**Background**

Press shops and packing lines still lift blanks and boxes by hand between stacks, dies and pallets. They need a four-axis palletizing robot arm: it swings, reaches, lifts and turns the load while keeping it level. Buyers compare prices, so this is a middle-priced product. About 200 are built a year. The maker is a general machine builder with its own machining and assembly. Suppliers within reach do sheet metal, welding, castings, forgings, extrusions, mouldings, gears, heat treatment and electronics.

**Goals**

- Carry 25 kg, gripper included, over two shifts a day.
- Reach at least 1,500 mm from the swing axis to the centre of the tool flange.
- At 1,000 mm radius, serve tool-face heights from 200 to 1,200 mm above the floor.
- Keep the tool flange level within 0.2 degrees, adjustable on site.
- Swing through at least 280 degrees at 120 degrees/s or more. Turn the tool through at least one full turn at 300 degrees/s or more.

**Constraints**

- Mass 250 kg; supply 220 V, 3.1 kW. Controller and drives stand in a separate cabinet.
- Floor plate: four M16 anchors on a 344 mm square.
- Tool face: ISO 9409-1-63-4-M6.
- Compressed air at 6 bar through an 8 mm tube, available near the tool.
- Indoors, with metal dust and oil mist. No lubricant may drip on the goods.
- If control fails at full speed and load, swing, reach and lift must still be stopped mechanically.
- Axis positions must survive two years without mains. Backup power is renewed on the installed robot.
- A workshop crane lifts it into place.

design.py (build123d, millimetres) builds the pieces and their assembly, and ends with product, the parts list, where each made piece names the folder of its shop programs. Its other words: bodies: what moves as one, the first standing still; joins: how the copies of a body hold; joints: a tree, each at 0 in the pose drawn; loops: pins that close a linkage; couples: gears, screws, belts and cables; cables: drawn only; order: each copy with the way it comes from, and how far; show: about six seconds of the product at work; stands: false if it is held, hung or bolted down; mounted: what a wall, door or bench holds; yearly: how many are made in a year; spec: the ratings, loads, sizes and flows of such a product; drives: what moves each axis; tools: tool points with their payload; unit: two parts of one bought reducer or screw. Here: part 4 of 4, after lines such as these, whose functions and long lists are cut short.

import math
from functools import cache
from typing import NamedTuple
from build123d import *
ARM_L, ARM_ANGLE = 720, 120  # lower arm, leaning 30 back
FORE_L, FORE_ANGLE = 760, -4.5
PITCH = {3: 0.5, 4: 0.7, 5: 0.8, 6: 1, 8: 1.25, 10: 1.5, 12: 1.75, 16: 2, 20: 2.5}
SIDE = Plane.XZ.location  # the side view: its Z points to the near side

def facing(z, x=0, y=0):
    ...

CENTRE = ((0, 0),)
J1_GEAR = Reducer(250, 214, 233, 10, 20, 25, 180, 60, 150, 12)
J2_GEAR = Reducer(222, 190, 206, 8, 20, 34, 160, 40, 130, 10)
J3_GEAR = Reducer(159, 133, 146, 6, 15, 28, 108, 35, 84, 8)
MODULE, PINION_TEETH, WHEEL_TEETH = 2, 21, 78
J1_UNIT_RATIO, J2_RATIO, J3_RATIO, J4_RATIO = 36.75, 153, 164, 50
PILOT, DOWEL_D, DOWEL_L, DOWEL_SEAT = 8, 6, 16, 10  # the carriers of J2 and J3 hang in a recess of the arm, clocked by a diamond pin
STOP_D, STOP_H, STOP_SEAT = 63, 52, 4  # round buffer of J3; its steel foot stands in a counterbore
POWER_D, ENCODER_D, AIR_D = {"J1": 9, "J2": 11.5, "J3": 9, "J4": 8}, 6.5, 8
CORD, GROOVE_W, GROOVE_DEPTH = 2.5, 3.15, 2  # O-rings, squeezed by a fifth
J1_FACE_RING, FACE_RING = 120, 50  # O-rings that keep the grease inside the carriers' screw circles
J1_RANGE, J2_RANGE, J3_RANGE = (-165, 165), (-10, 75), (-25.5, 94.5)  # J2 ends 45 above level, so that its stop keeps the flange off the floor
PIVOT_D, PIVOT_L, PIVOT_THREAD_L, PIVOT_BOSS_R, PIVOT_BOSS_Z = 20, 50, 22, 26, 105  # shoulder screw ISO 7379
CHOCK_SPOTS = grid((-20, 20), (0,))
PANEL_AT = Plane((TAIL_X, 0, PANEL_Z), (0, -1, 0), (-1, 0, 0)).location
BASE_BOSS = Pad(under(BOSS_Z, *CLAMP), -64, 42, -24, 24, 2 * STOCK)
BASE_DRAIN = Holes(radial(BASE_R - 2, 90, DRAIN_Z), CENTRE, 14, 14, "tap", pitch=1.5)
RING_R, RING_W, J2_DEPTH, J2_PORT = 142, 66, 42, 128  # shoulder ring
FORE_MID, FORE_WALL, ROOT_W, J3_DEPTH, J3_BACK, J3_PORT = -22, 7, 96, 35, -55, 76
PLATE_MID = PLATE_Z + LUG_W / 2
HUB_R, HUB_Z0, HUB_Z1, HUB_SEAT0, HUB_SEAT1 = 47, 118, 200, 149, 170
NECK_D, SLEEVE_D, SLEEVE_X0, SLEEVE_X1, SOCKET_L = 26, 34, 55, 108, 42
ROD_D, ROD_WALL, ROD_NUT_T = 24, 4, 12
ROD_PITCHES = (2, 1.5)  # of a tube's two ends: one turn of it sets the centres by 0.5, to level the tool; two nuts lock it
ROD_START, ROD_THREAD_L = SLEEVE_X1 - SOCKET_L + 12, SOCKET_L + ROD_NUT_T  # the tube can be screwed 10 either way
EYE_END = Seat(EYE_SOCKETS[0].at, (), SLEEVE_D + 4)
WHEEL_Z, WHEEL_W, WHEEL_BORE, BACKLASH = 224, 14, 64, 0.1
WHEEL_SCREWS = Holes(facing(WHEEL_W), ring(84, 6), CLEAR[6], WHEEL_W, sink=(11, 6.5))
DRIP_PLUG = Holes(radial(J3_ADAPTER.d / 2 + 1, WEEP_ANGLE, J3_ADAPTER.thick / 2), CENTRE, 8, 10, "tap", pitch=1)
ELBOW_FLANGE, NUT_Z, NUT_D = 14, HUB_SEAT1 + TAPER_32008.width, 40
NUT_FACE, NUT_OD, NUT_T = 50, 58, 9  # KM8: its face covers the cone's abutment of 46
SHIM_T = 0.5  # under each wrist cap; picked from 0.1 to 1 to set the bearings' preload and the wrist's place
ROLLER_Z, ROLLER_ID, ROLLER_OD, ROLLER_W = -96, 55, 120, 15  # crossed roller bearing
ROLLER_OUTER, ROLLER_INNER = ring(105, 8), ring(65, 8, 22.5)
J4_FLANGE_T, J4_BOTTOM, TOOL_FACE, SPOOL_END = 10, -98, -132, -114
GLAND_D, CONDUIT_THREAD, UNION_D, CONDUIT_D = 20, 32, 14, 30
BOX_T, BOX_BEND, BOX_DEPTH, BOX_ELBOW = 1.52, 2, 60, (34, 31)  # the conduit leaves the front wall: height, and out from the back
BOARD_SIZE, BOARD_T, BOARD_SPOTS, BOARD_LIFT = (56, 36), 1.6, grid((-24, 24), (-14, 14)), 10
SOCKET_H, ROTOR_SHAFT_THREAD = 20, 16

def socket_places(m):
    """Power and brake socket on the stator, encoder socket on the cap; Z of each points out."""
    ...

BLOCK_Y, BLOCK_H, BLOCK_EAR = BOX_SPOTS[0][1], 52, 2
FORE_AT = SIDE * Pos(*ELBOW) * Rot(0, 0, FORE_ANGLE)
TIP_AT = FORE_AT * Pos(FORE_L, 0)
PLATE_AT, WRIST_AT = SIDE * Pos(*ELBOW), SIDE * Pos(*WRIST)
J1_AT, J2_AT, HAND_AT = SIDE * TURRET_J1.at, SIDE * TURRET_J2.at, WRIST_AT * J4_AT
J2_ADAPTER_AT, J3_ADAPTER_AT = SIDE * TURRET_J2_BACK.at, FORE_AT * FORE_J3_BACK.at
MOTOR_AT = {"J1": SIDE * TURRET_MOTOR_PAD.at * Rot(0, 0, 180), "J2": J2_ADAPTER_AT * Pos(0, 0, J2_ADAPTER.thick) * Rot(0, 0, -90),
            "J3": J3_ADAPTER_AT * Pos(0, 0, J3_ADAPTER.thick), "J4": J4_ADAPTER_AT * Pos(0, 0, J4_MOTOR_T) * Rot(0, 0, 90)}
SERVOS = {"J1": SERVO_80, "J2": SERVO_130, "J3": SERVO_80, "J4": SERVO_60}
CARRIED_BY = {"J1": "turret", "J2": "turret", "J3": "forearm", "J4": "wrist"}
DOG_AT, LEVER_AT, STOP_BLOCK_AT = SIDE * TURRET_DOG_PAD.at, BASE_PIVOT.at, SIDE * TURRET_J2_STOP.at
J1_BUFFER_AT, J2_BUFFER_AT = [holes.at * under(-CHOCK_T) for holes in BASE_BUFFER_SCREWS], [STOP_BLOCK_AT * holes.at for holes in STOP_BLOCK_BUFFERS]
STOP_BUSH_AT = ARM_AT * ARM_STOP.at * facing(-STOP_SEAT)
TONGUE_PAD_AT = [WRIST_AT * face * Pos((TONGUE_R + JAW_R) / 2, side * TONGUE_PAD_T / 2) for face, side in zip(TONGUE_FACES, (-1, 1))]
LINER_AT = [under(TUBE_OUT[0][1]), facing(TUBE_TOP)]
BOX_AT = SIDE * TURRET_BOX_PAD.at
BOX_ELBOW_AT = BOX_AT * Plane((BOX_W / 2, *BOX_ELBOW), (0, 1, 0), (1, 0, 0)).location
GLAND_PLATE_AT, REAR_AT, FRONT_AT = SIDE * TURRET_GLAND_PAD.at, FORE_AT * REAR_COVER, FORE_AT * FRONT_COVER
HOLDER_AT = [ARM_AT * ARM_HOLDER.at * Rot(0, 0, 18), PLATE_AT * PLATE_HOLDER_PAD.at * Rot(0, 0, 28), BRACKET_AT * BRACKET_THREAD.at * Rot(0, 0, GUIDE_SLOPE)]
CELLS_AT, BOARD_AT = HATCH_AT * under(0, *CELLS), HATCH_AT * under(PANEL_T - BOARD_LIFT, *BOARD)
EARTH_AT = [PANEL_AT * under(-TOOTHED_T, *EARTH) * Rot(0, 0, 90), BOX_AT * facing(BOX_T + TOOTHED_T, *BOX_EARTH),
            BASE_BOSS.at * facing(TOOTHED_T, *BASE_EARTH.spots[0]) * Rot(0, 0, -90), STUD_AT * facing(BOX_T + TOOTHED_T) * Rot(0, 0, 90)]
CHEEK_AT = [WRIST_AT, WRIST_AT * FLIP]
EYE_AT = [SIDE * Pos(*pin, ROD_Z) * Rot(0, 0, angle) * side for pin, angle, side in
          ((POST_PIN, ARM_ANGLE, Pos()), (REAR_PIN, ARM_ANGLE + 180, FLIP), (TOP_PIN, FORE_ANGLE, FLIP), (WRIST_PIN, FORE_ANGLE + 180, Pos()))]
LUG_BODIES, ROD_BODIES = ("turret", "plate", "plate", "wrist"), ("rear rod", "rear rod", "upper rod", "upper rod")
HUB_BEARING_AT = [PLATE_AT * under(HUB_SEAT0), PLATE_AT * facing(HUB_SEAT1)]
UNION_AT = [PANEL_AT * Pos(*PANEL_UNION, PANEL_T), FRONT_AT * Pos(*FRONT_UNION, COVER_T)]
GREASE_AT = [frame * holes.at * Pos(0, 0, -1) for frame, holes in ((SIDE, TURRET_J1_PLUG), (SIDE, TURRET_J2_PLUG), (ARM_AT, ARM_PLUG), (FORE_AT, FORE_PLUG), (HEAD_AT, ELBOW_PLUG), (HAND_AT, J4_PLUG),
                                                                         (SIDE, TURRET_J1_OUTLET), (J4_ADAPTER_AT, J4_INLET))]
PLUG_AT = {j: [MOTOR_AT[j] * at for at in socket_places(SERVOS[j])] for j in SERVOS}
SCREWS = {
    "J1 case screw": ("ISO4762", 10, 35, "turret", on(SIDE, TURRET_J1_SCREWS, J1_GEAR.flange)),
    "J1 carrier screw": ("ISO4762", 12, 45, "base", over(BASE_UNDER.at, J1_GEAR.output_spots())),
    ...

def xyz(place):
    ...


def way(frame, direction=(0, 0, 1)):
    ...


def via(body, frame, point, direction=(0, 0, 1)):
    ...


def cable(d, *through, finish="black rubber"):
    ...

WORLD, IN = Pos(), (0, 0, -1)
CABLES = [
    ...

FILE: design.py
    cable(3.5, via("turret", EARTH_AT[3], (0, -14, 2.2), (0, -1, 0.2)), via("turret", BOX_AT, (6, 30, 40), (0, -0.6, -1)), via("turret", BOX_AT, (-24, 10, 22), (-1, -0.6, 0)),
          via("turret", BOX_AT, (-44, BLOCK_Y + 8, 16), (0, -1, 0)), finish="green plastic"),
]


# ---------------------------------------------------------------- the product
YELLOW, BLACK = "#f2b10f paint", "#1b1b1d paint"
MOTORS = {"J1": ("AC servo motor 80 frame 220 V 1000 W, 4 N m, 12 N m peak, 3500 rpm top, brake 5 N m, 23-bit absolute encoder", 4100),
          "J2": ("AC servo motor 130 frame 220 V 1200 W, 7.7 N m, 23 N m peak, 3200 rpm top, brake 12 N m, 23-bit absolute encoder", 8600),
          "J3": ("AC servo motor 80 frame 220 V 730 W, 3.5 N m, 10.5 N m peak, 3500 rpm top, brake 5 N m, 23-bit absolute encoder", 3600),
          "J4": ("AC servo motor 60 frame 220 V 400 W, 1.27 N m, 3.8 N m peak, 3000 rpm, brake 1.5 N m, 23-bit absolute encoder", 1700)}
J1_UNIT = "hollow two-stage cycloidal reducer size 120, 36.75 to 1, 1176 N m, tilting moment 3920 N m"
J2_UNIT = "two-stage cycloidal reducer size 125, 153 to 1, 1225 N m, tilting moment 3400 N m"
J3_UNIT = "two-stage cycloidal reducer size 42, 164 to 1, 412 N m, tilting moment 1660 N m"
J4_UNIT = "strain wave reducer, cup component set 32, 50 to 1, 76 N m"
CROSSED_ROLLER = "bolted crossed roller bearing 55 x 120 x 15, sealed, static 29.5 kN"


def made(name, material, finish, **more):
    return {name: {"folder": name.lower().replace(" ", "_"), "material": material, "finish": finish, **more}}


def bought(name, what, material, finish, grams, **more):
    return {name: {"bought": what, "material": material, "finish": finish, "grams": round(grams, 1), **more}}


def thread(male, d, pitch, frame, z0, z1):
    return {"male": male, "d": d, "pitch": pitch, "from": xyz(frame * facing(z0)), "to": xyz(frame * facing(z1))}


def tapped(spots, d, z0, z1):
    return [thread(False, d, PITCH[d], Pos(*spot), z0, z1) for spot in spots]


def carrier_threads(g):
    return tapped(g.output_spots(), g.output_screw, g.output, g.output - 2.2 * g.output_screw)


def motor_pieces(j):
    m, (what, grams) = SERVOS[j], MOTORS[j]
    power, signal = ([thread(True, d, 1, at, SOCKET_H, 8)] for d, at in zip(m.sockets, socket_places(m)))
    power_d, signal_d = m.sockets
    return {**bought(f"{j} motor stator", what, "steel and copper in an aluminium case", BLACK, 0.55 * grams, threads=power),
            **bought(f"{j} motor rotor", what, "steel with magnets", "bright steel", 0.2 * grams, threads=tapped(CENTRE, min(m.screw, 6), -m.shaft_l, ROTOR_SHAFT_THREAD - m.shaft_l)),
            **bought(f"{j} motor brake", what, "steel", BLACK, 0.2 * grams), **bought(f"{j} motor encoder", what, "aluminium", BLACK, 0.05 * grams, threads=signal),
            **bought(f"{j} motor plug", f"keyed round power plug M{power_d} x 1, 6 poles, 250 V {25 if power_d > 20 else 15} A, for cable {POWER_D[j]}", "zinc", "#2c2e30 paint", power_d ** 2 / 7,
                     threads=[thread(False, power_d, 1, Pos(), 10, SOCKET_H)]),
            **bought(f"{j} encoder plug", f"keyed round signal plug M{signal_d} x 1, 8 poles, 30 V 2 A, for cable {ENCODER_D}", "zinc", "#2c2e30 paint", signal_d ** 2 / 7,
                     threads=[thread(False, signal_d, 1, Pos(), 10, SOCKET_H)])}


def rod_threads(centres):
    ends = (ROD_START, ROD_START + ROD_THREAD_L), (centres - ROD_START, centres - ROD_START - ROD_THREAD_L)
    return [thread(True, ROD_D, pitch, Rot(0, 90, 0), *end) for pitch, end in zip(ROD_PITCHES, ends)]


def rod_end(piece, n):
    """The eye or lock nut of the nth rod end."""
    return f"{'Rod' if n % 2 else 'Fine rod'} {piece}-{(n + 1) // 2}"


def names(piece, *numbers):
    """The copies of a piece: those with these numbers, or all of a screw's."""
    return [f"{piece}-{n}" for n in numbers or range(1, len(SCREWS[piece][4]) + 1 if piece in SCREWS else 2)]


def each(*pieces):
    return [name for piece in pieces for name in names(piece)]


def put(copies, frame, travel, direction=(0, 0, 1)):
    return {"put": each(copies) if isinstance(copies, str) and copies[0] != "@" else [copies] if isinstance(copies, str) else copies, "from": way(frame, direction), "travel": travel}


def drive_in(name, *numbers):
    length, places = SCREWS[name][2], SCREWS[name][4]
    return put(names(name, *numbers), places[numbers[0] - 1 if numbers else 0], length + 20)


def group(name, *steps):
    return {"group": name, "steps": [step for item in steps for step in (item if isinstance(item, list) else [item])]}


def first(*copies):
    return {"put": list(copies)}


def motor(j):
    return each(f"{j} motor stator", f"{j} motor rotor", f"{j} motor brake", f"{j} motor encoder")


def fixed_motor(j):
    return each(f"{j} motor stator", f"{j} motor brake", f"{j} motor encoder", f"{j} motor plug", f"{j} encoder plug")


def plugs(j):
    return put(each(f"{j} motor plug", f"{j} encoder plug"), PLUG_AT[j][0], 30)


def grease(n):
    return put(names("Grease plug", n), GREASE_AT[n - 1], 20)


def glands(frame, *numbers):
    return [put(names("Cable gland", *numbers), frame, 20), put(names("Gland lock nut", *numbers), frame, 20, IN)]


def earth(n, fastener):
    return [put(copies, EARTH_AT[n - 1], 60) for copies in (names("Earth washer", n), names("Earth lug", n), fastener)]


def union(n):
    return [put(names("Air union", n), UNION_AT[n - 1], 30), put(names("Air union nut", n), UNION_AT[n - 1], 30, IN)]


def arm_drive(j, adapter_at, seal, *more):
    """The adapter with its seals, then the motor with its input gear."""
    return [group(f"{j} adapter", first(f"{j} adapter-1"), put(f"{j} input seal", adapter_at, 20, IN), put(f"{j} adapter O-ring", adapter_at, 20, IN), *more),
            put(f"@{j} adapter", adapter_at, 70), drive_in(f"{j} adapter screw"),
            group(f"{j} motor", first(*motor(j)), put(f"{j} reducer input gear", adapter_at, 70, IN), put(names("Input screw seal", seal), adapter_at, 10, IN), drive_in(f"{j} input screw")),
            put(f"@{j} motor", adapter_at, 130), drive_in(f"{j} motor screw"), plugs(j)]


def rod(name, tube, a, b):
    steps = [first(f"{tube}-1"), *(put([rod_end(piece, n)], EYE_AT[n - 1], 60, (-1, 0, 0)) for n in (a, b) for piece in ("lock nut", "eye"))]
    for n in (a, b):
        steps += [put(names("Rod bearing outer ring", k) + names("Rod bearing inner ring", k), EYE_AT[n - 1], 40) for k in (2 * n - 1, 2 * n)]
        steps += [put(names("Circlip", n), EYE_AT[n - 1], 15), put(names("Rod spacer", n), EYE_AT[n - 1], 15, IN)]
    pins = [step for n in (a, b) for step in (put(names("Rod pin", n), EYE_AT[n - 1], 75), put(names("Pin end plate", n), EYE_AT[n - 1], 15, IN), drive_in("Pin screw", n))]
    return [group(name, *steps), put(f"@{name}", EYE_AT[a - 1], 90, (0, 1 if a == 1 else -1, 0)), *pins]


def hinge(name, on_body, moves, frame, axis=(0, 0, 1), **more):
    return {"name": name, "type": "hinge", "on": on_body, "moves": moves, "at": xyz(frame), "axis": way(frame, axis), **more}


CARRIER_WASHERS = names("J2 carrier washer", *range(1, len(J2_GEAR.output_spots()) + 1))
BODIES = {
    "base": each("Base", "Cable tube", "J1 reducer carrier", "Connector panel", "Cell strap", "Cell pad", "Battery board", "Air union", "Air union nut", "J1 face O-ring", "Drain plug")
    + each("Battery cover", "Cable star", "Stop lever", "Lever screw")
    + names("Earth lug", 1, 3) + names("Earth washer", 1, 3) + names("Tube liner", 1, 2) + names("J1 buffer", 1, 2) + names("Harness clamp half", 1, 2),
    "turret": each("Turret", "Post", "J1 reducer case", "Centre gear bearing outer ring", "Cable tube seal", "Stop dog", "J2 reducer case", "J2 adapter", "J2 adapter O-ring", "J2 input seal", "Junction box",
                   "Junction box lid", "Connector block", "Lid standoff", "Turret conduit elbow", "Conduit lock nut", "Gland plate", "J1 reducer O-ring", "J2 reducer O-ring", "Stop block",
                   "Cable entry plate", "Lid gasket", "Lid earth stud", "Lid earth nut") + fixed_motor("J1") + fixed_motor("J2") + names("Post dowel", 1, 2) + names("Junction box wall", 1, 2)
    + each("J2 forward buffer", "J2 back buffer") + names("Grease plug", 1, 2, 7) + names("Cable gland", 1, 2, 3, 4) + names("Gland lock nut", 1, 2, 3, 4)
    + names("Earth lug", 2, 4) + names("Earth washer", 2, 4),
    "centre gear": each("Centre gear", "J1 reducer input sleeve", "Centre gear bearing inner ring"),
    "J1 rotor": each("J1 motor rotor", "J1 pinion", "J1 pinion washer"),
    "J2 rotor": each("J2 motor rotor", "J2 reducer input gear", "Input screw seal"),
    "lower arm": each("Lower arm", "J2 reducer carrier", "J3 reducer carrier", "Elbow shaft", "Bearing spacer", "Elbow shaft nut", "Conduit bracket") + names("Conduit holder", 1, 3) + names("Holder screw", 1) + names("Plate bearing inner ring", 1, 2)
    + names("Stop bush") + names("Arm dowel", 1, 2) + names("Grease plug", 3, 5) + names("Arm face O-ring", 1, 2, 3) + CARRIER_WASHERS,
    "forearm": each("Forearm", "J3 reducer case", "J3 reducer O-ring", "J3 adapter", "J3 adapter O-ring", "J3 input seal", "Wrist shaft", "Rear cable cover", "Front cable cover", "Forearm conduit fitting", "Hole plug", "Drip cup", "Drip way plug")
    + fixed_motor("J3") + names("Seal sleeve", 1, 2) + names("Wrist bearing inner ring", 1, 2) + names("Grease plug", 4) + names("Conduit lock nut", 2) + names("Air union", 2) + names("Air union nut", 2)
    + names("Cable gland", 5, 6, 7, 8) + names("Gland lock nut", 5, 6, 7, 8),
    "J3 rotor": each("J3 motor rotor", "J3 reducer input gear") + names("Input screw seal", 2),
    "plate": each("Triangle plate", "Plate seal", "Hub cap") + names("Plate bearing outer ring", 1, 2) + names("Conduit holder", 2) + names("Holder screw", 2),
    "rear rod": each("Rear rod tube"),
    "upper rod": each("Upper rod tube"),
    "wrist": each("Wrist", "J4 housing", "J4 adapter", "J4 circular spline", "J4 bearing outer ring", "J4 output seal") + fixed_motor("J4") + names("Wrist seal", 1, 2) + names("Wrist bearing outer ring", 1, 2)
    + names("Wrist cap", 1, 2) + names("Wrist shim", 1, 2) + names("Wrist stop pad", 1, 2) + names("Grease plug", 6, 8),
    "J4 rotor": each("J4 motor rotor", "J4 wave generator", "J4 input washer"),
    "flange": each("Tool flange", "J4 output shaft", "J4 flexspline", "J4 bearing inner ring"),
}
for screw_name, (*_, carrier_body, _) in SCREWS.items():
    if carrier_body:
        BODIES[carrier_body] += names(screw_name)
for eye_no, (lug_body, rod_body) in enumerate(zip(LUG_BODIES, ROD_BODIES), 1):
    BODIES[lug_body] += [f"{piece}-{eye_no}" for piece in ("Rod pin", "Rod spacer", "Pin end plate", "Pin screw")] + names("Rod bearing inner ring", 2 * eye_no - 1, 2 * eye_no)
    BODIES[rod_body] += [rod_end("eye", eye_no), rod_end("lock nut", eye_no), f"Circlip-{eye_no}"] + names("Rod bearing outer ring", 2 * eye_no - 1, 2 * eye_no)

# Motor flanges, the joints round the J4 circular spline, the junction box's back, the panel and the cable covers are bedded in liquid gasket; the weep grooves stay open.
# Each reducer is greased on one side, with the outlet on its other side open.
# Cables are drawn in before the covers close, and get their plugs after passing the glands; the order has no steps for them
ORDER = [
    group("junction box", first("Junction box-1"), put(names("Junction box wall", 1, 2), SIDE, 70), put("Turret conduit elbow", BOX_ELBOW_AT, 20), put("Conduit lock nut", BOX_ELBOW_AT, 20, IN),
          put("Cable entry plate", SIDE, 70)),
    group("pedestal", first("Turret-1"), put("Cable tube seal", J1_AT, 100),
          group("J1 reducer", first(*each("J1 reducer case", "J1 reducer carrier", "J1 reducer input sleeve")), put("J1 reducer O-ring", WORLD, 40), put("Centre gear", WORLD, 50), drive_in("Centre gear screw"),
                put(each("Centre gear bearing outer ring", "Centre gear bearing inner ring"), WORLD, 30)),  # pressed on over an anvil in the carrier's bore; its outer ring slides into the turret
          put("@J1 reducer", J1_AT, 100), drive_in("J1 case screw"), put("Stop dog", DOG_AT, 30), drive_in("Stop dog screw"),
          group("base", first("Base-1"), put("Cable tube", J1_AT, 290), [put(names("Tube liner", n), LINER_AT[n - 1], 30) for n in (1, 2)], put("J1 face O-ring", WORLD, 170),
                put("Drain plug", BASE_DRAIN.at, 20), put(names("J1 buffer", 1, 2), WORLD, 50), drive_in("J1 buffer screw", 1, 2), drive_in("J1 buffer screw", 3, 4),
                put("Stop lever", WORLD, 50), put("Lever screw", WORLD, 80), put("Harness clamp half", BASE_BOSS.at, 130), put("Cable star", BASE_BOSS.at, 130),
                put(names("Harness clamp half", 2), BASE_BOSS.at, 130), drive_in("Harness clamp screw"), earth(3, "Base earth screw")),
          put("@base", J1_AT, 170), drive_in("J1 carrier screw")),
    {"put": ["@pedestal"]},
    group("J1 motor", first(*motor("J1")), put("J1 pinion", J1_AT, 50), put("J1 pinion washer", J1_AT, 10), drive_in("J1 pinion screw")),
    put("@J1 motor", WORLD, 450), drive_in("J1 motor screw"), plugs("J1"), grease(1), grease(2), grease(7),
    put(names("Post dowel", 1, 2), SIDE, 30), put("Post", SIDE, 40), drive_in("Post screw"),
    group("stop block", first("Stop block-1"), put("J2 forward buffer", J2_BUFFER_AT[0], 10), put("J2 back buffer", J2_BUFFER_AT[1], 10),
          [put(names("J2 buffer screw", n), J2_BUFFER_AT[n - 1], 80) for n in (1, 2)]),
    put("@stop block", SIDE, 30), drive_in("Stop block screw"),
    group("J2 reducer", first(*each("J2 reducer case", "J2 reducer carrier")), put("J2 reducer O-ring", SIDE, 40, IN)), put("@J2 reducer", SIDE, 60), drive_in("J2 case screw"),
    *arm_drive("J2", J2_ADAPTER_AT, 1),
    group("lower arm", first("Lower arm-1"), put("Stop bush", STOP_BUSH_AT, 20), drive_in("Stop screw"), grease(3), put("Conduit holder", SIDE, 70), drive_in("Holder screw", 1),
          put("Conduit bracket", SIDE, 70), put("Bracket screw", SIDE, 70), put(names("Conduit holder", 3), HOLDER_AT[2], 30), drive_in("Short holder screw"),
          put(names("Arm dowel", 1, 2), SIDE, 50, IN), put(names("Arm face O-ring", 1, 2), SIDE, 50, IN), put(names("Arm face O-ring", 3), SIDE, 50)), put("@lower arm", SIDE, 60), put(CARRIER_WASHERS, SIDE, 70), drive_in("J2 carrier screw"),
    group("forearm", first("Forearm-1"), group("J3 reducer", first(*each("J3 reducer case", "J3 reducer carrier")), put("J3 reducer O-ring", SIDE, 40, IN)), put("@J3 reducer", SIDE, 50),
          drive_in("J3 case screw"), arm_drive("J3", J3_ADAPTER_AT, 2, put("Drip way plug", J3_ADAPTER_AT * DRIP_PLUG.at, 20)), put("Drip cup", J3_ADAPTER_AT, 60), grease(4), put("Hole plug", SIDE, 20)),
    put("@forearm", SIDE, 60, IN), drive_in("J3 holding screw"),
    group("elbow shaft", first("Elbow shaft-1"), put("Plate bearing inner ring", SIDE, 80), put("Bearing spacer", SIDE, 60), grease(5)), put("@elbow shaft", SIDE, 70), drive_in("J3 carrier screw"),
    group("plate", first("Triangle plate-1"), *(put(names("Plate bearing outer ring", n), HUB_BEARING_AT[n - 1], 45) for n in (1, 2)), put("Plate seal", SIDE, 20, IN),
          put(names("Conduit holder", 2), SIDE, 30), drive_in("Holder screw", 2)),
    put("@plate", SIDE, 100), put(names("Plate bearing inner ring", 2), SIDE, 45), put("Elbow shaft nut", SIDE, 25), put("Hub cap", SIDE, 15), drive_in("Hub cap screw"),
    group("wrist", first("Wrist-1"), *(put(names("Wrist seal", n), CHEEK_AT[n - 1], 45) for n in (1, 2)),
          *(put(names("Wrist stop pad", n), TONGUE_PAD_AT[n - 1], 40, (0, side, 0)) for n, side in ((1, -1), (2, 1)))),
    put("@wrist", TIP_AT, 110, (1, 0, 0)), put("Wrist shaft", SIDE, 170),
    # Each cone is pressed on with the anvil on the shaft's other end, so both caps come after them.
    *(step for n in (1, 2) for step in (put(names("Seal sleeve", n), CHEEK_AT[n - 1], 50), put(names("Wrist bearing outer ring", n) + names("Wrist bearing inner ring", n), CHEEK_AT[n - 1], 40))),
    *(step for n in (1, 2) for step in (put(names("Wrist shim", n), CHEEK_AT[n - 1], 20), put(names("Wrist cap", n), CHEEK_AT[n - 1], 20), drive_in("Wrist cap screw", *range(4 * n - 3, 4 * n + 1)))),
    *rod("rear rod", "Rear rod tube", 1, 2), *rod("upper rod", "Upper rod tube", 3, 4),
    group("J4 cartridge", first("J4 housing-1"), put("J4 output seal", HAND_AT, 40, IN), put(each("J4 bearing outer ring", "J4 bearing inner ring"), HAND_AT, 30, IN), drive_in("J4 bearing screw"), put("J4 output shaft", HAND_AT, 100, IN),
          put("Tool flange", HAND_AT, 30, IN), drive_in("Tool flange screw"), put(each("J4 flexspline", "J4 circular spline"), HAND_AT, 50), drive_in("Flexspline screw"), grease(6),
          group("J4 motor", first(*motor("J4")), put("J4 adapter", HAND_AT, 40, IN), drive_in("J4 motor screw"), put("J4 wave generator", HAND_AT, 40, IN), put("J4 input washer", HAND_AT, 10, IN),
                drive_in("J4 input screw")),
          put("@J4 motor", HAND_AT, 40), drive_in("J4 spline screw"), grease(8)),
    put("@J4 cartridge", HAND_AT, 280, IN), drive_in("J4 housing screw"), plugs("J4"),
    group("gland plate", first("Gland plate-1"), glands(GLAND_PLATE_AT, 1, 2, 3, 4)), put("@gland plate", GLAND_PLATE_AT, 30), drive_in("Gland plate screw"),
    put("@junction box", SIDE, 90), put("Connector block", SIDE, 70), drive_in("Box screw"), *earth(2, "Box earth screw"), put("Lid standoff", SIDE, 70),
    group("lid", first("Junction box lid-1"), put("Lid earth stud", SIDE, 20), earth(4, "Lid earth nut"), put("Lid gasket", SIDE, 30, IN)), put("@lid", SIDE, 70), drive_in("Lid screw"),
    group("rear cover", first("Rear cable cover-1"), glands(REAR_AT, 5, 6), put("Forearm conduit fitting", REAR_AT, 20), put(names("Conduit lock nut", 2), REAR_AT, 20, IN)), put("@rear cover", REAR_AT, 30),
    group("front cover", first("Front cable cover-1"), glands(FRONT_AT, 7, 8), union(2)), put("@front cover", FRONT_AT, 30), drive_in("Cable cover screw"),
    group("panel", first("Connector panel-1"), put(each("Heavy-duty socket", "Signal socket"), PANEL_AT, 30), drive_in("Socket screw"), union(1), earth(1, "Earth screw")),
    put("@panel", PANEL_AT, 50), drive_in("Panel screw"),
    group("battery cover", first("Battery cover-1"), put(names("Board standoff", 1, 2, 3, 4), PANEL_AT, 20), put(names("Backup cell", 1), CELLS_AT, 30), put(names("Backup cell", 2), CELLS_AT, 30),
          group("strap", first("Cell strap-1"), put("Cell pad", CELLS_AT, 40, IN)), put("@strap", CELLS_AT, 40), drive_in("Strap screw"), put("Battery board", BOARD_AT, 20), drive_in("Board screw")),
    put("@battery cover", PANEL_AT, 50), drive_in("Battery cover screw"),
]

product = {
    "name": "Four-axis palletizing robot arm, 25 kg",
    "yearly": 200,
    "pieces": {
        **made("Base", "cast iron", BLACK), **made("Turret", "cast iron", YELLOW), **made("Post", "cast iron", YELLOW),
        **made("Lower arm", "aluminium A356", YELLOW), **made("Forearm", "aluminium A356", YELLOW), **made("Triangle plate", "aluminium A356", YELLOW), **made("Wrist", "aluminium A356", YELLOW),
        **made("Rod eye", "cast steel", YELLOW, threads=[thread(False, ROD_D, ROD_PITCHES[0], EYE_END.at, 0, -SOCKET_L)]),
        **made("Fine rod eye", "cast steel", YELLOW, threads=[thread(False, ROD_D, ROD_PITCHES[1], EYE_END.at, 0, -SOCKET_L)]),
        **made("Rear rod tube", "mild steel S235", YELLOW, threads=rod_threads(ARM_L)), **made("Upper rod tube", "mild steel S235", YELLOW, threads=rod_threads(FORE_L)),
        **made("Rod pin", "alloy steel 42CrMo4", "blackened steel"), **made("Rod spacer", "steel C45", "blackened steel"), **made("Pin end plate", "steel C45", YELLOW),
        **made("Cable tube", "steel C45", "blackened steel"), **made("Centre gear", "case-hardening steel 16MnCr5", "bright steel"),
        **made("J1 pinion", "case-hardening steel 16MnCr5", "bright steel"),
        **made("Stop lever", "steel C45", "blackened steel"), **made("Conduit bracket", "mild steel S235", BLACK), **made("Battery cover", "mild steel S235", BLACK),
        **made("Stop dog", "steel C45", YELLOW), **made("Stop block", "steel C45", YELLOW), **made("J2 adapter", "aluminium 6061-T6", BLACK), **made("J3 adapter", "aluminium 6061-T6", BLACK),
        **made("Elbow shaft", "alloy steel 42CrMo4", YELLOW, threads=[thread(True, NUT_D, 1.5, Pos(), HUB_Z1 - 1, NUT_Z + 1)]), **made("Hub cap", "aluminium 6061-T6", YELLOW),
        **made("Bearing spacer", "steel C45", "blackened steel"),
        **made("Wrist shaft", "alloy steel 42CrMo4", "blackened steel"), **made("Seal sleeve", "alloy steel 42CrMo4", "ground steel"), **made("Wrist cap", "aluminium 6061-T6", BLACK),
        **made("J4 housing", "aluminium 6061-T6", YELLOW), **made("J4 adapter", "aluminium 6061-T6", BLACK), **made("J4 output shaft", "steel C45", "blackened steel"),
        **made("Tool flange", "steel C45", "blackened steel"), **made("Junction box", "steel DC01", BLACK), **made("Junction box lid", "steel DC01", BLACK),
        **made("Junction box wall", "steel DC01", BLACK), **made("Gland plate", "steel DC01", BLACK), **made("Rear cable cover", "steel DC01", YELLOW), **made("Front cable cover", "steel DC01", YELLOW),
        **made("Connector panel", "mild steel S235", BLACK), **made("Cell strap", "steel DC01", BLACK), **made("Battery board", "FR4", "green"),
        **motor_pieces("J1"), **motor_pieces("J2"), **motor_pieces("J3"), **motor_pieces("J4"),
        **bought("J1 reducer case", J1_UNIT, "steel", "grey steel", 7600), **bought("J1 reducer carrier", J1_UNIT, "steel", "bright steel", 10900, threads=carrier_threads(J1_GEAR)),
        **bought("J1 reducer input sleeve", J1_UNIT, "steel", "bright steel", 1000, threads=tapped(WHEEL_SCREWS.spots, 6, WHEEL_Z, WHEEL_Z - 12)),
        **bought("J2 reducer case", J2_UNIT, "steel", "grey steel", 5200), **bought("J2 reducer carrier", J2_UNIT, "steel", "bright steel", 8400, threads=carrier_threads(J2_GEAR)),
        **bought("J2 reducer input gear", J2_UNIT, "steel", "bright steel", 450),
        **bought("J3 reducer case", J3_UNIT, "steel", "grey steel", 2500), **bought("J3 reducer carrier", J3_UNIT, "steel", "bright steel", 3700, threads=carrier_threads(J3_GEAR)),
        **bought("J3 reducer input gear", J3_UNIT, "steel", "bright steel", 170),
        **bought("J4 circular spline", J4_UNIT, "cast iron", "grey steel", 445), **bought("J4 flexspline", J4_UNIT, "alloy steel", "bright steel", 178),
        **bought("J4 wave generator", J4_UNIT, "bearing steel", "bright steel", 267),
        **bought("J4 bearing outer ring", CROSSED_ROLLER, "bearing steel", "ground steel", 631),
        **bought("J4 bearing inner ring", CROSSED_ROLLER, "bearing steel", "ground steel", 369, threads=tapped(ROLLER_INNER, 5, 0, ROLLER_W)),
        **{f"{name} bearing {side} ring": {"bought": what, "material": "bearing steel", "finish": "ground steel", "grams": grams[side == "inner"]} for side in ("outer", "inner") for name, what, grams in
           (("Plate", "taper roller bearing 32008, 40 x 68 x 19", (89, 181)), ("Wrist", "taper roller bearing 32006, 30 x 55 x 17", (56, 114)),
            ("Centre gear", "thin section bearing 60 x 78 x 10, radial, 11.4 kN", (60, 43)))},
        "Rod bearing outer ring": {"bought": "BEARING 6004", "finish": "blackened steel"}, "Rod bearing inner ring": {"bought": "BEARING 6004"},  # sealed on both sides
        **bought("Circlip", "bore circlip DIN 472 42 x 1.75, groove 44.5 x 1.85", "spring steel", "blackened spring steel", 5.4, flexible=True),
        **{name: {"bought": f"rotary shaft seal {size}, nbr", "material": "rubber NBR", "finish": "black rubber", "grams": grams} for name, size, grams in
           (("Cable tube seal", "50 x 72 x 8, type A", 37), ("Plate seal", "68 x 80 x 8, type A", 24), ("J2 input seal", "40 x 62 x 7, type A", 27), ("J3 input seal", "30 x 47 x 7, type A", 16),
            ("Wrist seal", "40 x 55 x 7, type A", 17), ("J4 output seal", "52 x 72 x 8, type A", 34))},
        **{f"{name} O-ring": {"bought": f"ORING {d - 2 * GROOVE_DEPTH}x{CORD}"} for name, d in
           (("J1 reducer", J1_GEAR.spigot), ("J2 reducer", J2_GEAR.spigot), ("J3 reducer", J3_GEAR.spigot), ("J2 adapter", J2_PORT), ("J3 adapter", J3_PORT))},
        "J1 face O-ring": {"bought": f"ORING {J1_FACE_RING}x{CORD}"}, "Arm face O-ring": {"bought": f"ORING {FACE_RING}x{CORD}"},
        "J2 carrier washer": {"bought": "ISO7089 M10", "finish": YELLOW},  # 300 HV; they spread the screws' load on the aluminium
        **bought("Wrist shim", f"shim ring 45 x 55 x {SHIM_T}, steel, DIN 988", "steel", "bright steel", 3.1),
        **bought("Elbow shaft nut", "self-locking shaft nut KM8 M40 x 1.5", "steel", "blackened steel", 85, threads=[thread(False, NUT_D, 1.5, Pos(), 0, NUT_T)]),
        **bought("J1 pinion washer", "shaft end washer 6.4 x 25 x 4, hardened", "steel", "blackened steel", 14), **bought("J4 input washer", "shaft end washer 5.3 x 20 x 3, hardened", "steel", "blackened steel", 7),
        **bought("Stop bush", f"stop buffer {STOP_D} x {STOP_H} for M12, polyurethane 92 Shore A on a flanged sleeve of 28, steel C45", "steel with polyurethane", "black plastic", 420),
        **bought("J1 buffer", "buffer block 70 x 40 x 70, polyurethane 92 Shore A on a steel plate with two M6 nuts", "steel with polyurethane", "black plastic", 295, threads=tapped(CHOCK_SPOTS, 6, 0, 12)),
        **bought("J2 forward buffer", "buffer block 70 x 32 x 60, polyurethane 92 Shore A on a steel plate", "steel with polyurethane", "black plastic", 200),
        **bought("J2 back buffer", "buffer block 70 x 32 x 26, polyurethane 92 Shore A on a steel plate", "steel with polyurethane", "black plastic", 112),

        **bought("Lever screw", f"shoulder screw {PIVOT_D} x {PIVOT_L}, M16, ISO 7379, 12.9", "alloy steel 12.9", "blackened steel", 223, threads=[thread(True, 16, 2, Pos(), 0, -PIVOT_THREAD_L)]),
        **bought("Input screw seal", "self-centring bonded seal for M6, 10 across and 1 thick, steel ring with a nitrile lip", "steel with nitrile", "zinc steel", 0.3),
        **bought("Wrist stop pad", "buffer strip 76 x 22 x 18, polyurethane 92 Shore A", "polyurethane", "black plastic", 36),
        **{name: {"bought": f"ISO4035 M{ROD_D}x{pitch}", "finish": YELLOW} for name, pitch in zip(("Rod lock nut", "Fine rod lock nut"), ROD_PITCHES)},
        **bought("Drain plug", "taper screw plug DIN906 M14x1.5, steel, hexagon socket 7", "steel", "zinc steel", 10, threads=[thread(True, 14, 1.5, Pos(), 0, -10)]),
        **bought("Tube liner", "cable bush for a 42 mm bore, rounded mouth, nylon", "PA6", "black plastic", 9),
        **bought("Harness clamp half", "half of a pipe clamp DIN 3015-1, group 5, bore 42, aluminium", "aluminium", "aluminium", 95),
        **bought("Cable star", "slit rubber cable star for a 42 mm clamp, nine leads of 6 to 12 mm", "rubber NBR", "black rubber", 38),
        **bought("Cable entry plate", "round cable entry plate for a 40 mm hole, five leads 6 to 10 mm, with strain relief, IP65", "rubber NBR", "black rubber", 12),
        **bought("Lid gasket", "self-adhesive foam sealing tape 9 x 4, closed cell", "EPDM foam", "black rubber", 3),
        **bought("Grease plug", "taper screw plug DIN906 M10x1, steel, hexagon socket 5", "steel", "zinc steel", 4, threads=[thread(True, 10, 1, Pos(), 0, -8)]),
        **bought("Connector block", "plug-in connector block, 24 poles 250 V 16 A and one air port", "PA6", "grey plastic", 180),
        **bought("Lid standoff", "brass pillar M6, 60 long, with a stud and a tapped end", "brass", "brass", 44, threads=[thread(True, 6, 1, Pos(), 0, -10), *tapped(CENTRE, 6, BOX_DEPTH, BOX_DEPTH - 12)]),
        **{name: {"bought": f"{what} M32 x 1.5, nylon", "material": "PA6", "finish": "black plastic", "grams": grams, "threads": [thread(True, CONDUIT_THREAD, 1.5, Pos(), 0, -11)]}
           for name, what, grams in (("Turret conduit elbow", "conduit elbow 45 degrees", 60), ("Forearm conduit fitting", "straight conduit fitting", 45))},
        **bought("Conduit lock nut", "hex lock nut M32x1.5, 36 across flats, 4 high", "brass", "nickel", 11, threads=[thread(False, CONDUIT_THREAD, 1.5, Pos(), 0, 4)]),
        **bought("Conduit holder", "conduit holder 30, one screw, nylon", "PA6", "black plastic", 22),
        **bought("Cable gland", "cable gland M20 x 1.5, cable 6 to 12 mm, nylon, IP68", "PA6", "black plastic", 13, threads=[thread(True, GLAND_D, 1.5, Pos(), 0, -9)]),
        **bought("Gland lock nut", "hex lock nut M20x1.5, 24 across flats, 3 high", "brass", "nickel", 5.3, threads=[thread(False, GLAND_D, 1.5, Pos(), 0, 3)]),
        **bought("Air union", "push-in bulkhead union M14 x 1 for 8 mm tube", "brass", "nickel", 26, threads=[thread(True, UNION_D, 1, Pos(), 0, -17)]),
        **bought("Air union nut", "hex lock nut M14x1, 17 across flats, 4 high", "brass", "nickel", 3.3, threads=[thread(False, UNION_D, 1, Pos(), 0, 4)]),
        **bought("Earth lug", "crimp ring lug M4 for 2.5 mm2", "copper", "tin", 1), **bought("Earth washer", "toothed lock washer DIN 6798 A 4.3", "spring steel", "zinc steel", 0.15),
        **bought("Cell pad", "self-adhesive foam tape 3 mm", "EPDM foam", "black rubber", 1),
        **bought("Hole plug", "rubber blanking plug for a 30 mm hole", "rubber NBR", "black rubber", 6),
        **bought("Drip cup", "clear drip cup 20 x 42 with a felt filling, stud M8 x 1 with a flat seal", "PA12", "#dfe8ea plastic", 9, threads=[thread(True, 8, 1, Pos(), 0, -5.5)]),
        **bought("Drip way plug", "taper screw plug DIN906 M8x1, steel, hexagon socket 4", "steel", "zinc steel", 2.5, threads=[thread(True, 8, 1, Pos(), 0, -8)]),
        **bought("Heavy-duty socket", "heavy-duty connector, bulkhead housing 16 B with insert, 32 poles and earth, 500 V 16 A", "aluminium", "grey paint", 240),
        **bought("Signal socket", "heavy-duty connector, bulkhead housing 6 B with insert, 24 poles and earth, 250 V 10 A", "aluminium", "grey paint", 150),
        **bought("Backup cell", "lithium cell ER26500 3.6 V 8.5 Ah, sleeved, with lead and plug", "steel can in a PVC sleeve", "#1766c2 plastic", 53),
        "Board standoff": {"bought": f"STANDOFF M3x{BOARD_LIFT}"}, "Post dowel": {"bought": "ISO2338 8x20"},
        **bought("Arm dowel", f"diamond locating pin {DOWEL_D} x {DOWEL_L}, press shank, hardened", "steel", "ground steel", 3),
        "Lid earth stud": {"bought": "STUD M4x10", "finish": BLACK}, "Lid earth nut": {"bought": "ISO4032 M4"},
        **{name: {"bought": f"{standard} M{d}x{length}", "finish": YELLOW if name in ("J2 carrier screw", "J3 carrier screw", "J3 holding screw", "Hub cap screw", "Pin screw") else "zinc steel" if standard == "ISO7380" else "blackened steel"}
           for name, (standard, d, length, *_) in SCREWS.items()},
    },
    "bodies": BODIES,
    "joins": [
        *([f"Junction box wall-{n}", "Junction box-1", "weld"] for n in (1, 2)),
        *([f"Rod bearing outer ring-{n}", rod_end("eye", (n + 1) // 2), "press"] for n in range(1, 9)),
        *([f"{piece}-{n}", holder, "press"] for n in (1, 2) for piece, holder in (("Plate bearing outer ring", "Triangle plate-1"), ("Wrist seal", "Wrist-1"), ("Post dowel", "Turret-1"),
                                                                                 ("Arm dowel", "Lower arm-1"), ("Tube liner", "Cable tube-1"), ("Wrist bearing inner ring", "Wrist shaft-1"))),
        ["Cell pad-1", "Cell strap-1", "glue"], ["Lid gasket-1", "Junction box lid-1", "glue"], *([f"Wrist stop pad-{n}", "Wrist-1", "glue"] for n in (1, 2)),
        *([f"Board standoff-{n}", "Battery cover-1", "press"] for n in range(1, 5)), *(["Cable star-1", f"Harness clamp half-{n}", "clamp"] for n in (1, 2)),
        *([f"{piece}-1", f"{holder}-1", "press"] for piece, holder in (("Cable tube", "Base"), ("Cable tube seal", "Turret"), ("Plate seal", "Triangle plate"),
                                                                       ("Centre gear bearing inner ring", "J1 reducer input sleeve"), ("J2 input seal", "J2 adapter"), ("J3 input seal", "J3 adapter"), ("Hole plug", "Forearm"),
                                                                       ("Plate bearing inner ring", "Elbow shaft"), ("J4 output seal", "J4 housing"), ("Cable entry plate", "Junction box"),
                                                                       ("Lid earth stud", "Junction box lid"), ("Wrist shaft", "Forearm"))),
    ],
    "joints": [
        hinge("J1", "base", "turret", WORLD, range=J1_RANGE),
        # J2 and J3 share one more limit: the controller keeps the forearm between 20 above and 85 below level, and the wrist's tongue stops it at FORE_SWING.
        # So J2 reaches -10 with J3 at 14 or less, and 75 with J3 at -5 or more. The controller alone keeps a long load off the floor, and a wide one off turret and base.
        hinge("J2", "turret", "lower arm", J2_AT, IN, range=J2_RANGE, after={"J3": 14}),
        hinge("J3", "lower arm", "forearm", FORE_AT, range=J3_RANGE, after={"J2": 70}),
        hinge("J4", "wrist", "flange", HAND_AT, range=(-360, 360)),
        hinge("wrist pivot", "forearm", "wrist", WRIST_AT),
        hinge("plate pivot", "lower arm", "plate", PLATE_AT * facing(PLATE_MID)),
        hinge("rear rod pivot", "turret", "rear rod", EYE_AT[0]),
        hinge("upper rod pivot", "plate", "upper rod", EYE_AT[2]),
        hinge("centre gear", "turret", "centre gear", facing(WHEEL_Z)),
        *(hinge(f"{j} rotor", CARRIED_BY[j], f"{j} rotor", MOTOR_AT[j]) for j in SERVOS),
    ],
    "loops": [{"between": ["rear rod", "plate"], "at": xyz(EYE_AT[1]), "axis": [0, 1, 0]}, {"between": ["upper rod", "wrist"], "at": xyz(EYE_AT[3]), "axis": [0, 1, 0]}],
    "couples": [
        {"follows": "centre gear", "drive": "J1", "ratio": -J1_UNIT_RATIO, "between": ["J1 reducer input sleeve-1", "J1 reducer carrier-1"], "unit": True},
        {"follows": "J1 rotor", "drive": "centre gear", "ratio": -WHEEL_TEETH / PINION_TEETH, "between": ["J1 pinion-1", "Centre gear-1"]},
        {"follows": "J2 rotor", "drive": "J2", "ratio": J2_RATIO, "between": ["J2 reducer input gear-1", "J2 reducer carrier-1"], "unit": True},
        {"follows": "J3 rotor", "drive": "J3", "ratio": J3_RATIO, "between": ["J3 reducer input gear-1", "J3 reducer carrier-1"], "unit": True},
        {"follows": "J4 rotor", "drive": "J4", "ratio": -J4_RATIO, "between": ["J4 wave generator-1", "J4 flexspline-1"], "unit": True},
    ],
    "drives": [{"joint": j, "by": each(f"{j} motor stator", f"{j} motor rotor"), "rated": rated, "peak": peak, "speed": speed, "brake": True}
               for j, rated, peak, speed in (("J1", 435, 1300, 150), ("J2", 1000, 2500, 118), ("J3", 412, 1000, 118), ("J4", 48, 143, 360))],
    "tools": [{"on": "Tool flange-1", "at": xyz(HAND_AT * facing(TOOL_FACE)), "payload_kg": 25}],
    "cables": CABLES,
    "order": ORDER,
    "stands": False,
    "mounted": ["Base-1"],  # by four M16 anchors of the customer's; the floor plate closes the base from below
    "show": [
        {"move": {"J1": -45, "J2": 52, "J3": 38, "J4": 45}, "seconds": 1.2}, {"move": {"J2": 72, "J3": 34}, "seconds": 0.7}, {"move": {"J2": 40, "J3": 28}, "seconds": 0.7},
        {"move": {"J1": 125, "J4": -215}, "seconds": 1.5}, {"move": {"J2": 74, "J3": 68}, "seconds": 0.9}, {"move": {"J2": 30, "J3": 24}, "seconds": 0.7},
        {"move": {"J1": 0, "J2": 0, "J3": 0, "J4": 0}, "seconds": 1.2},
    ],
    "spec": {"grams": 250000, "volts": 220, "watts": 3100, "mates": [["Tool flange-1", "PCD 63"]]},
}
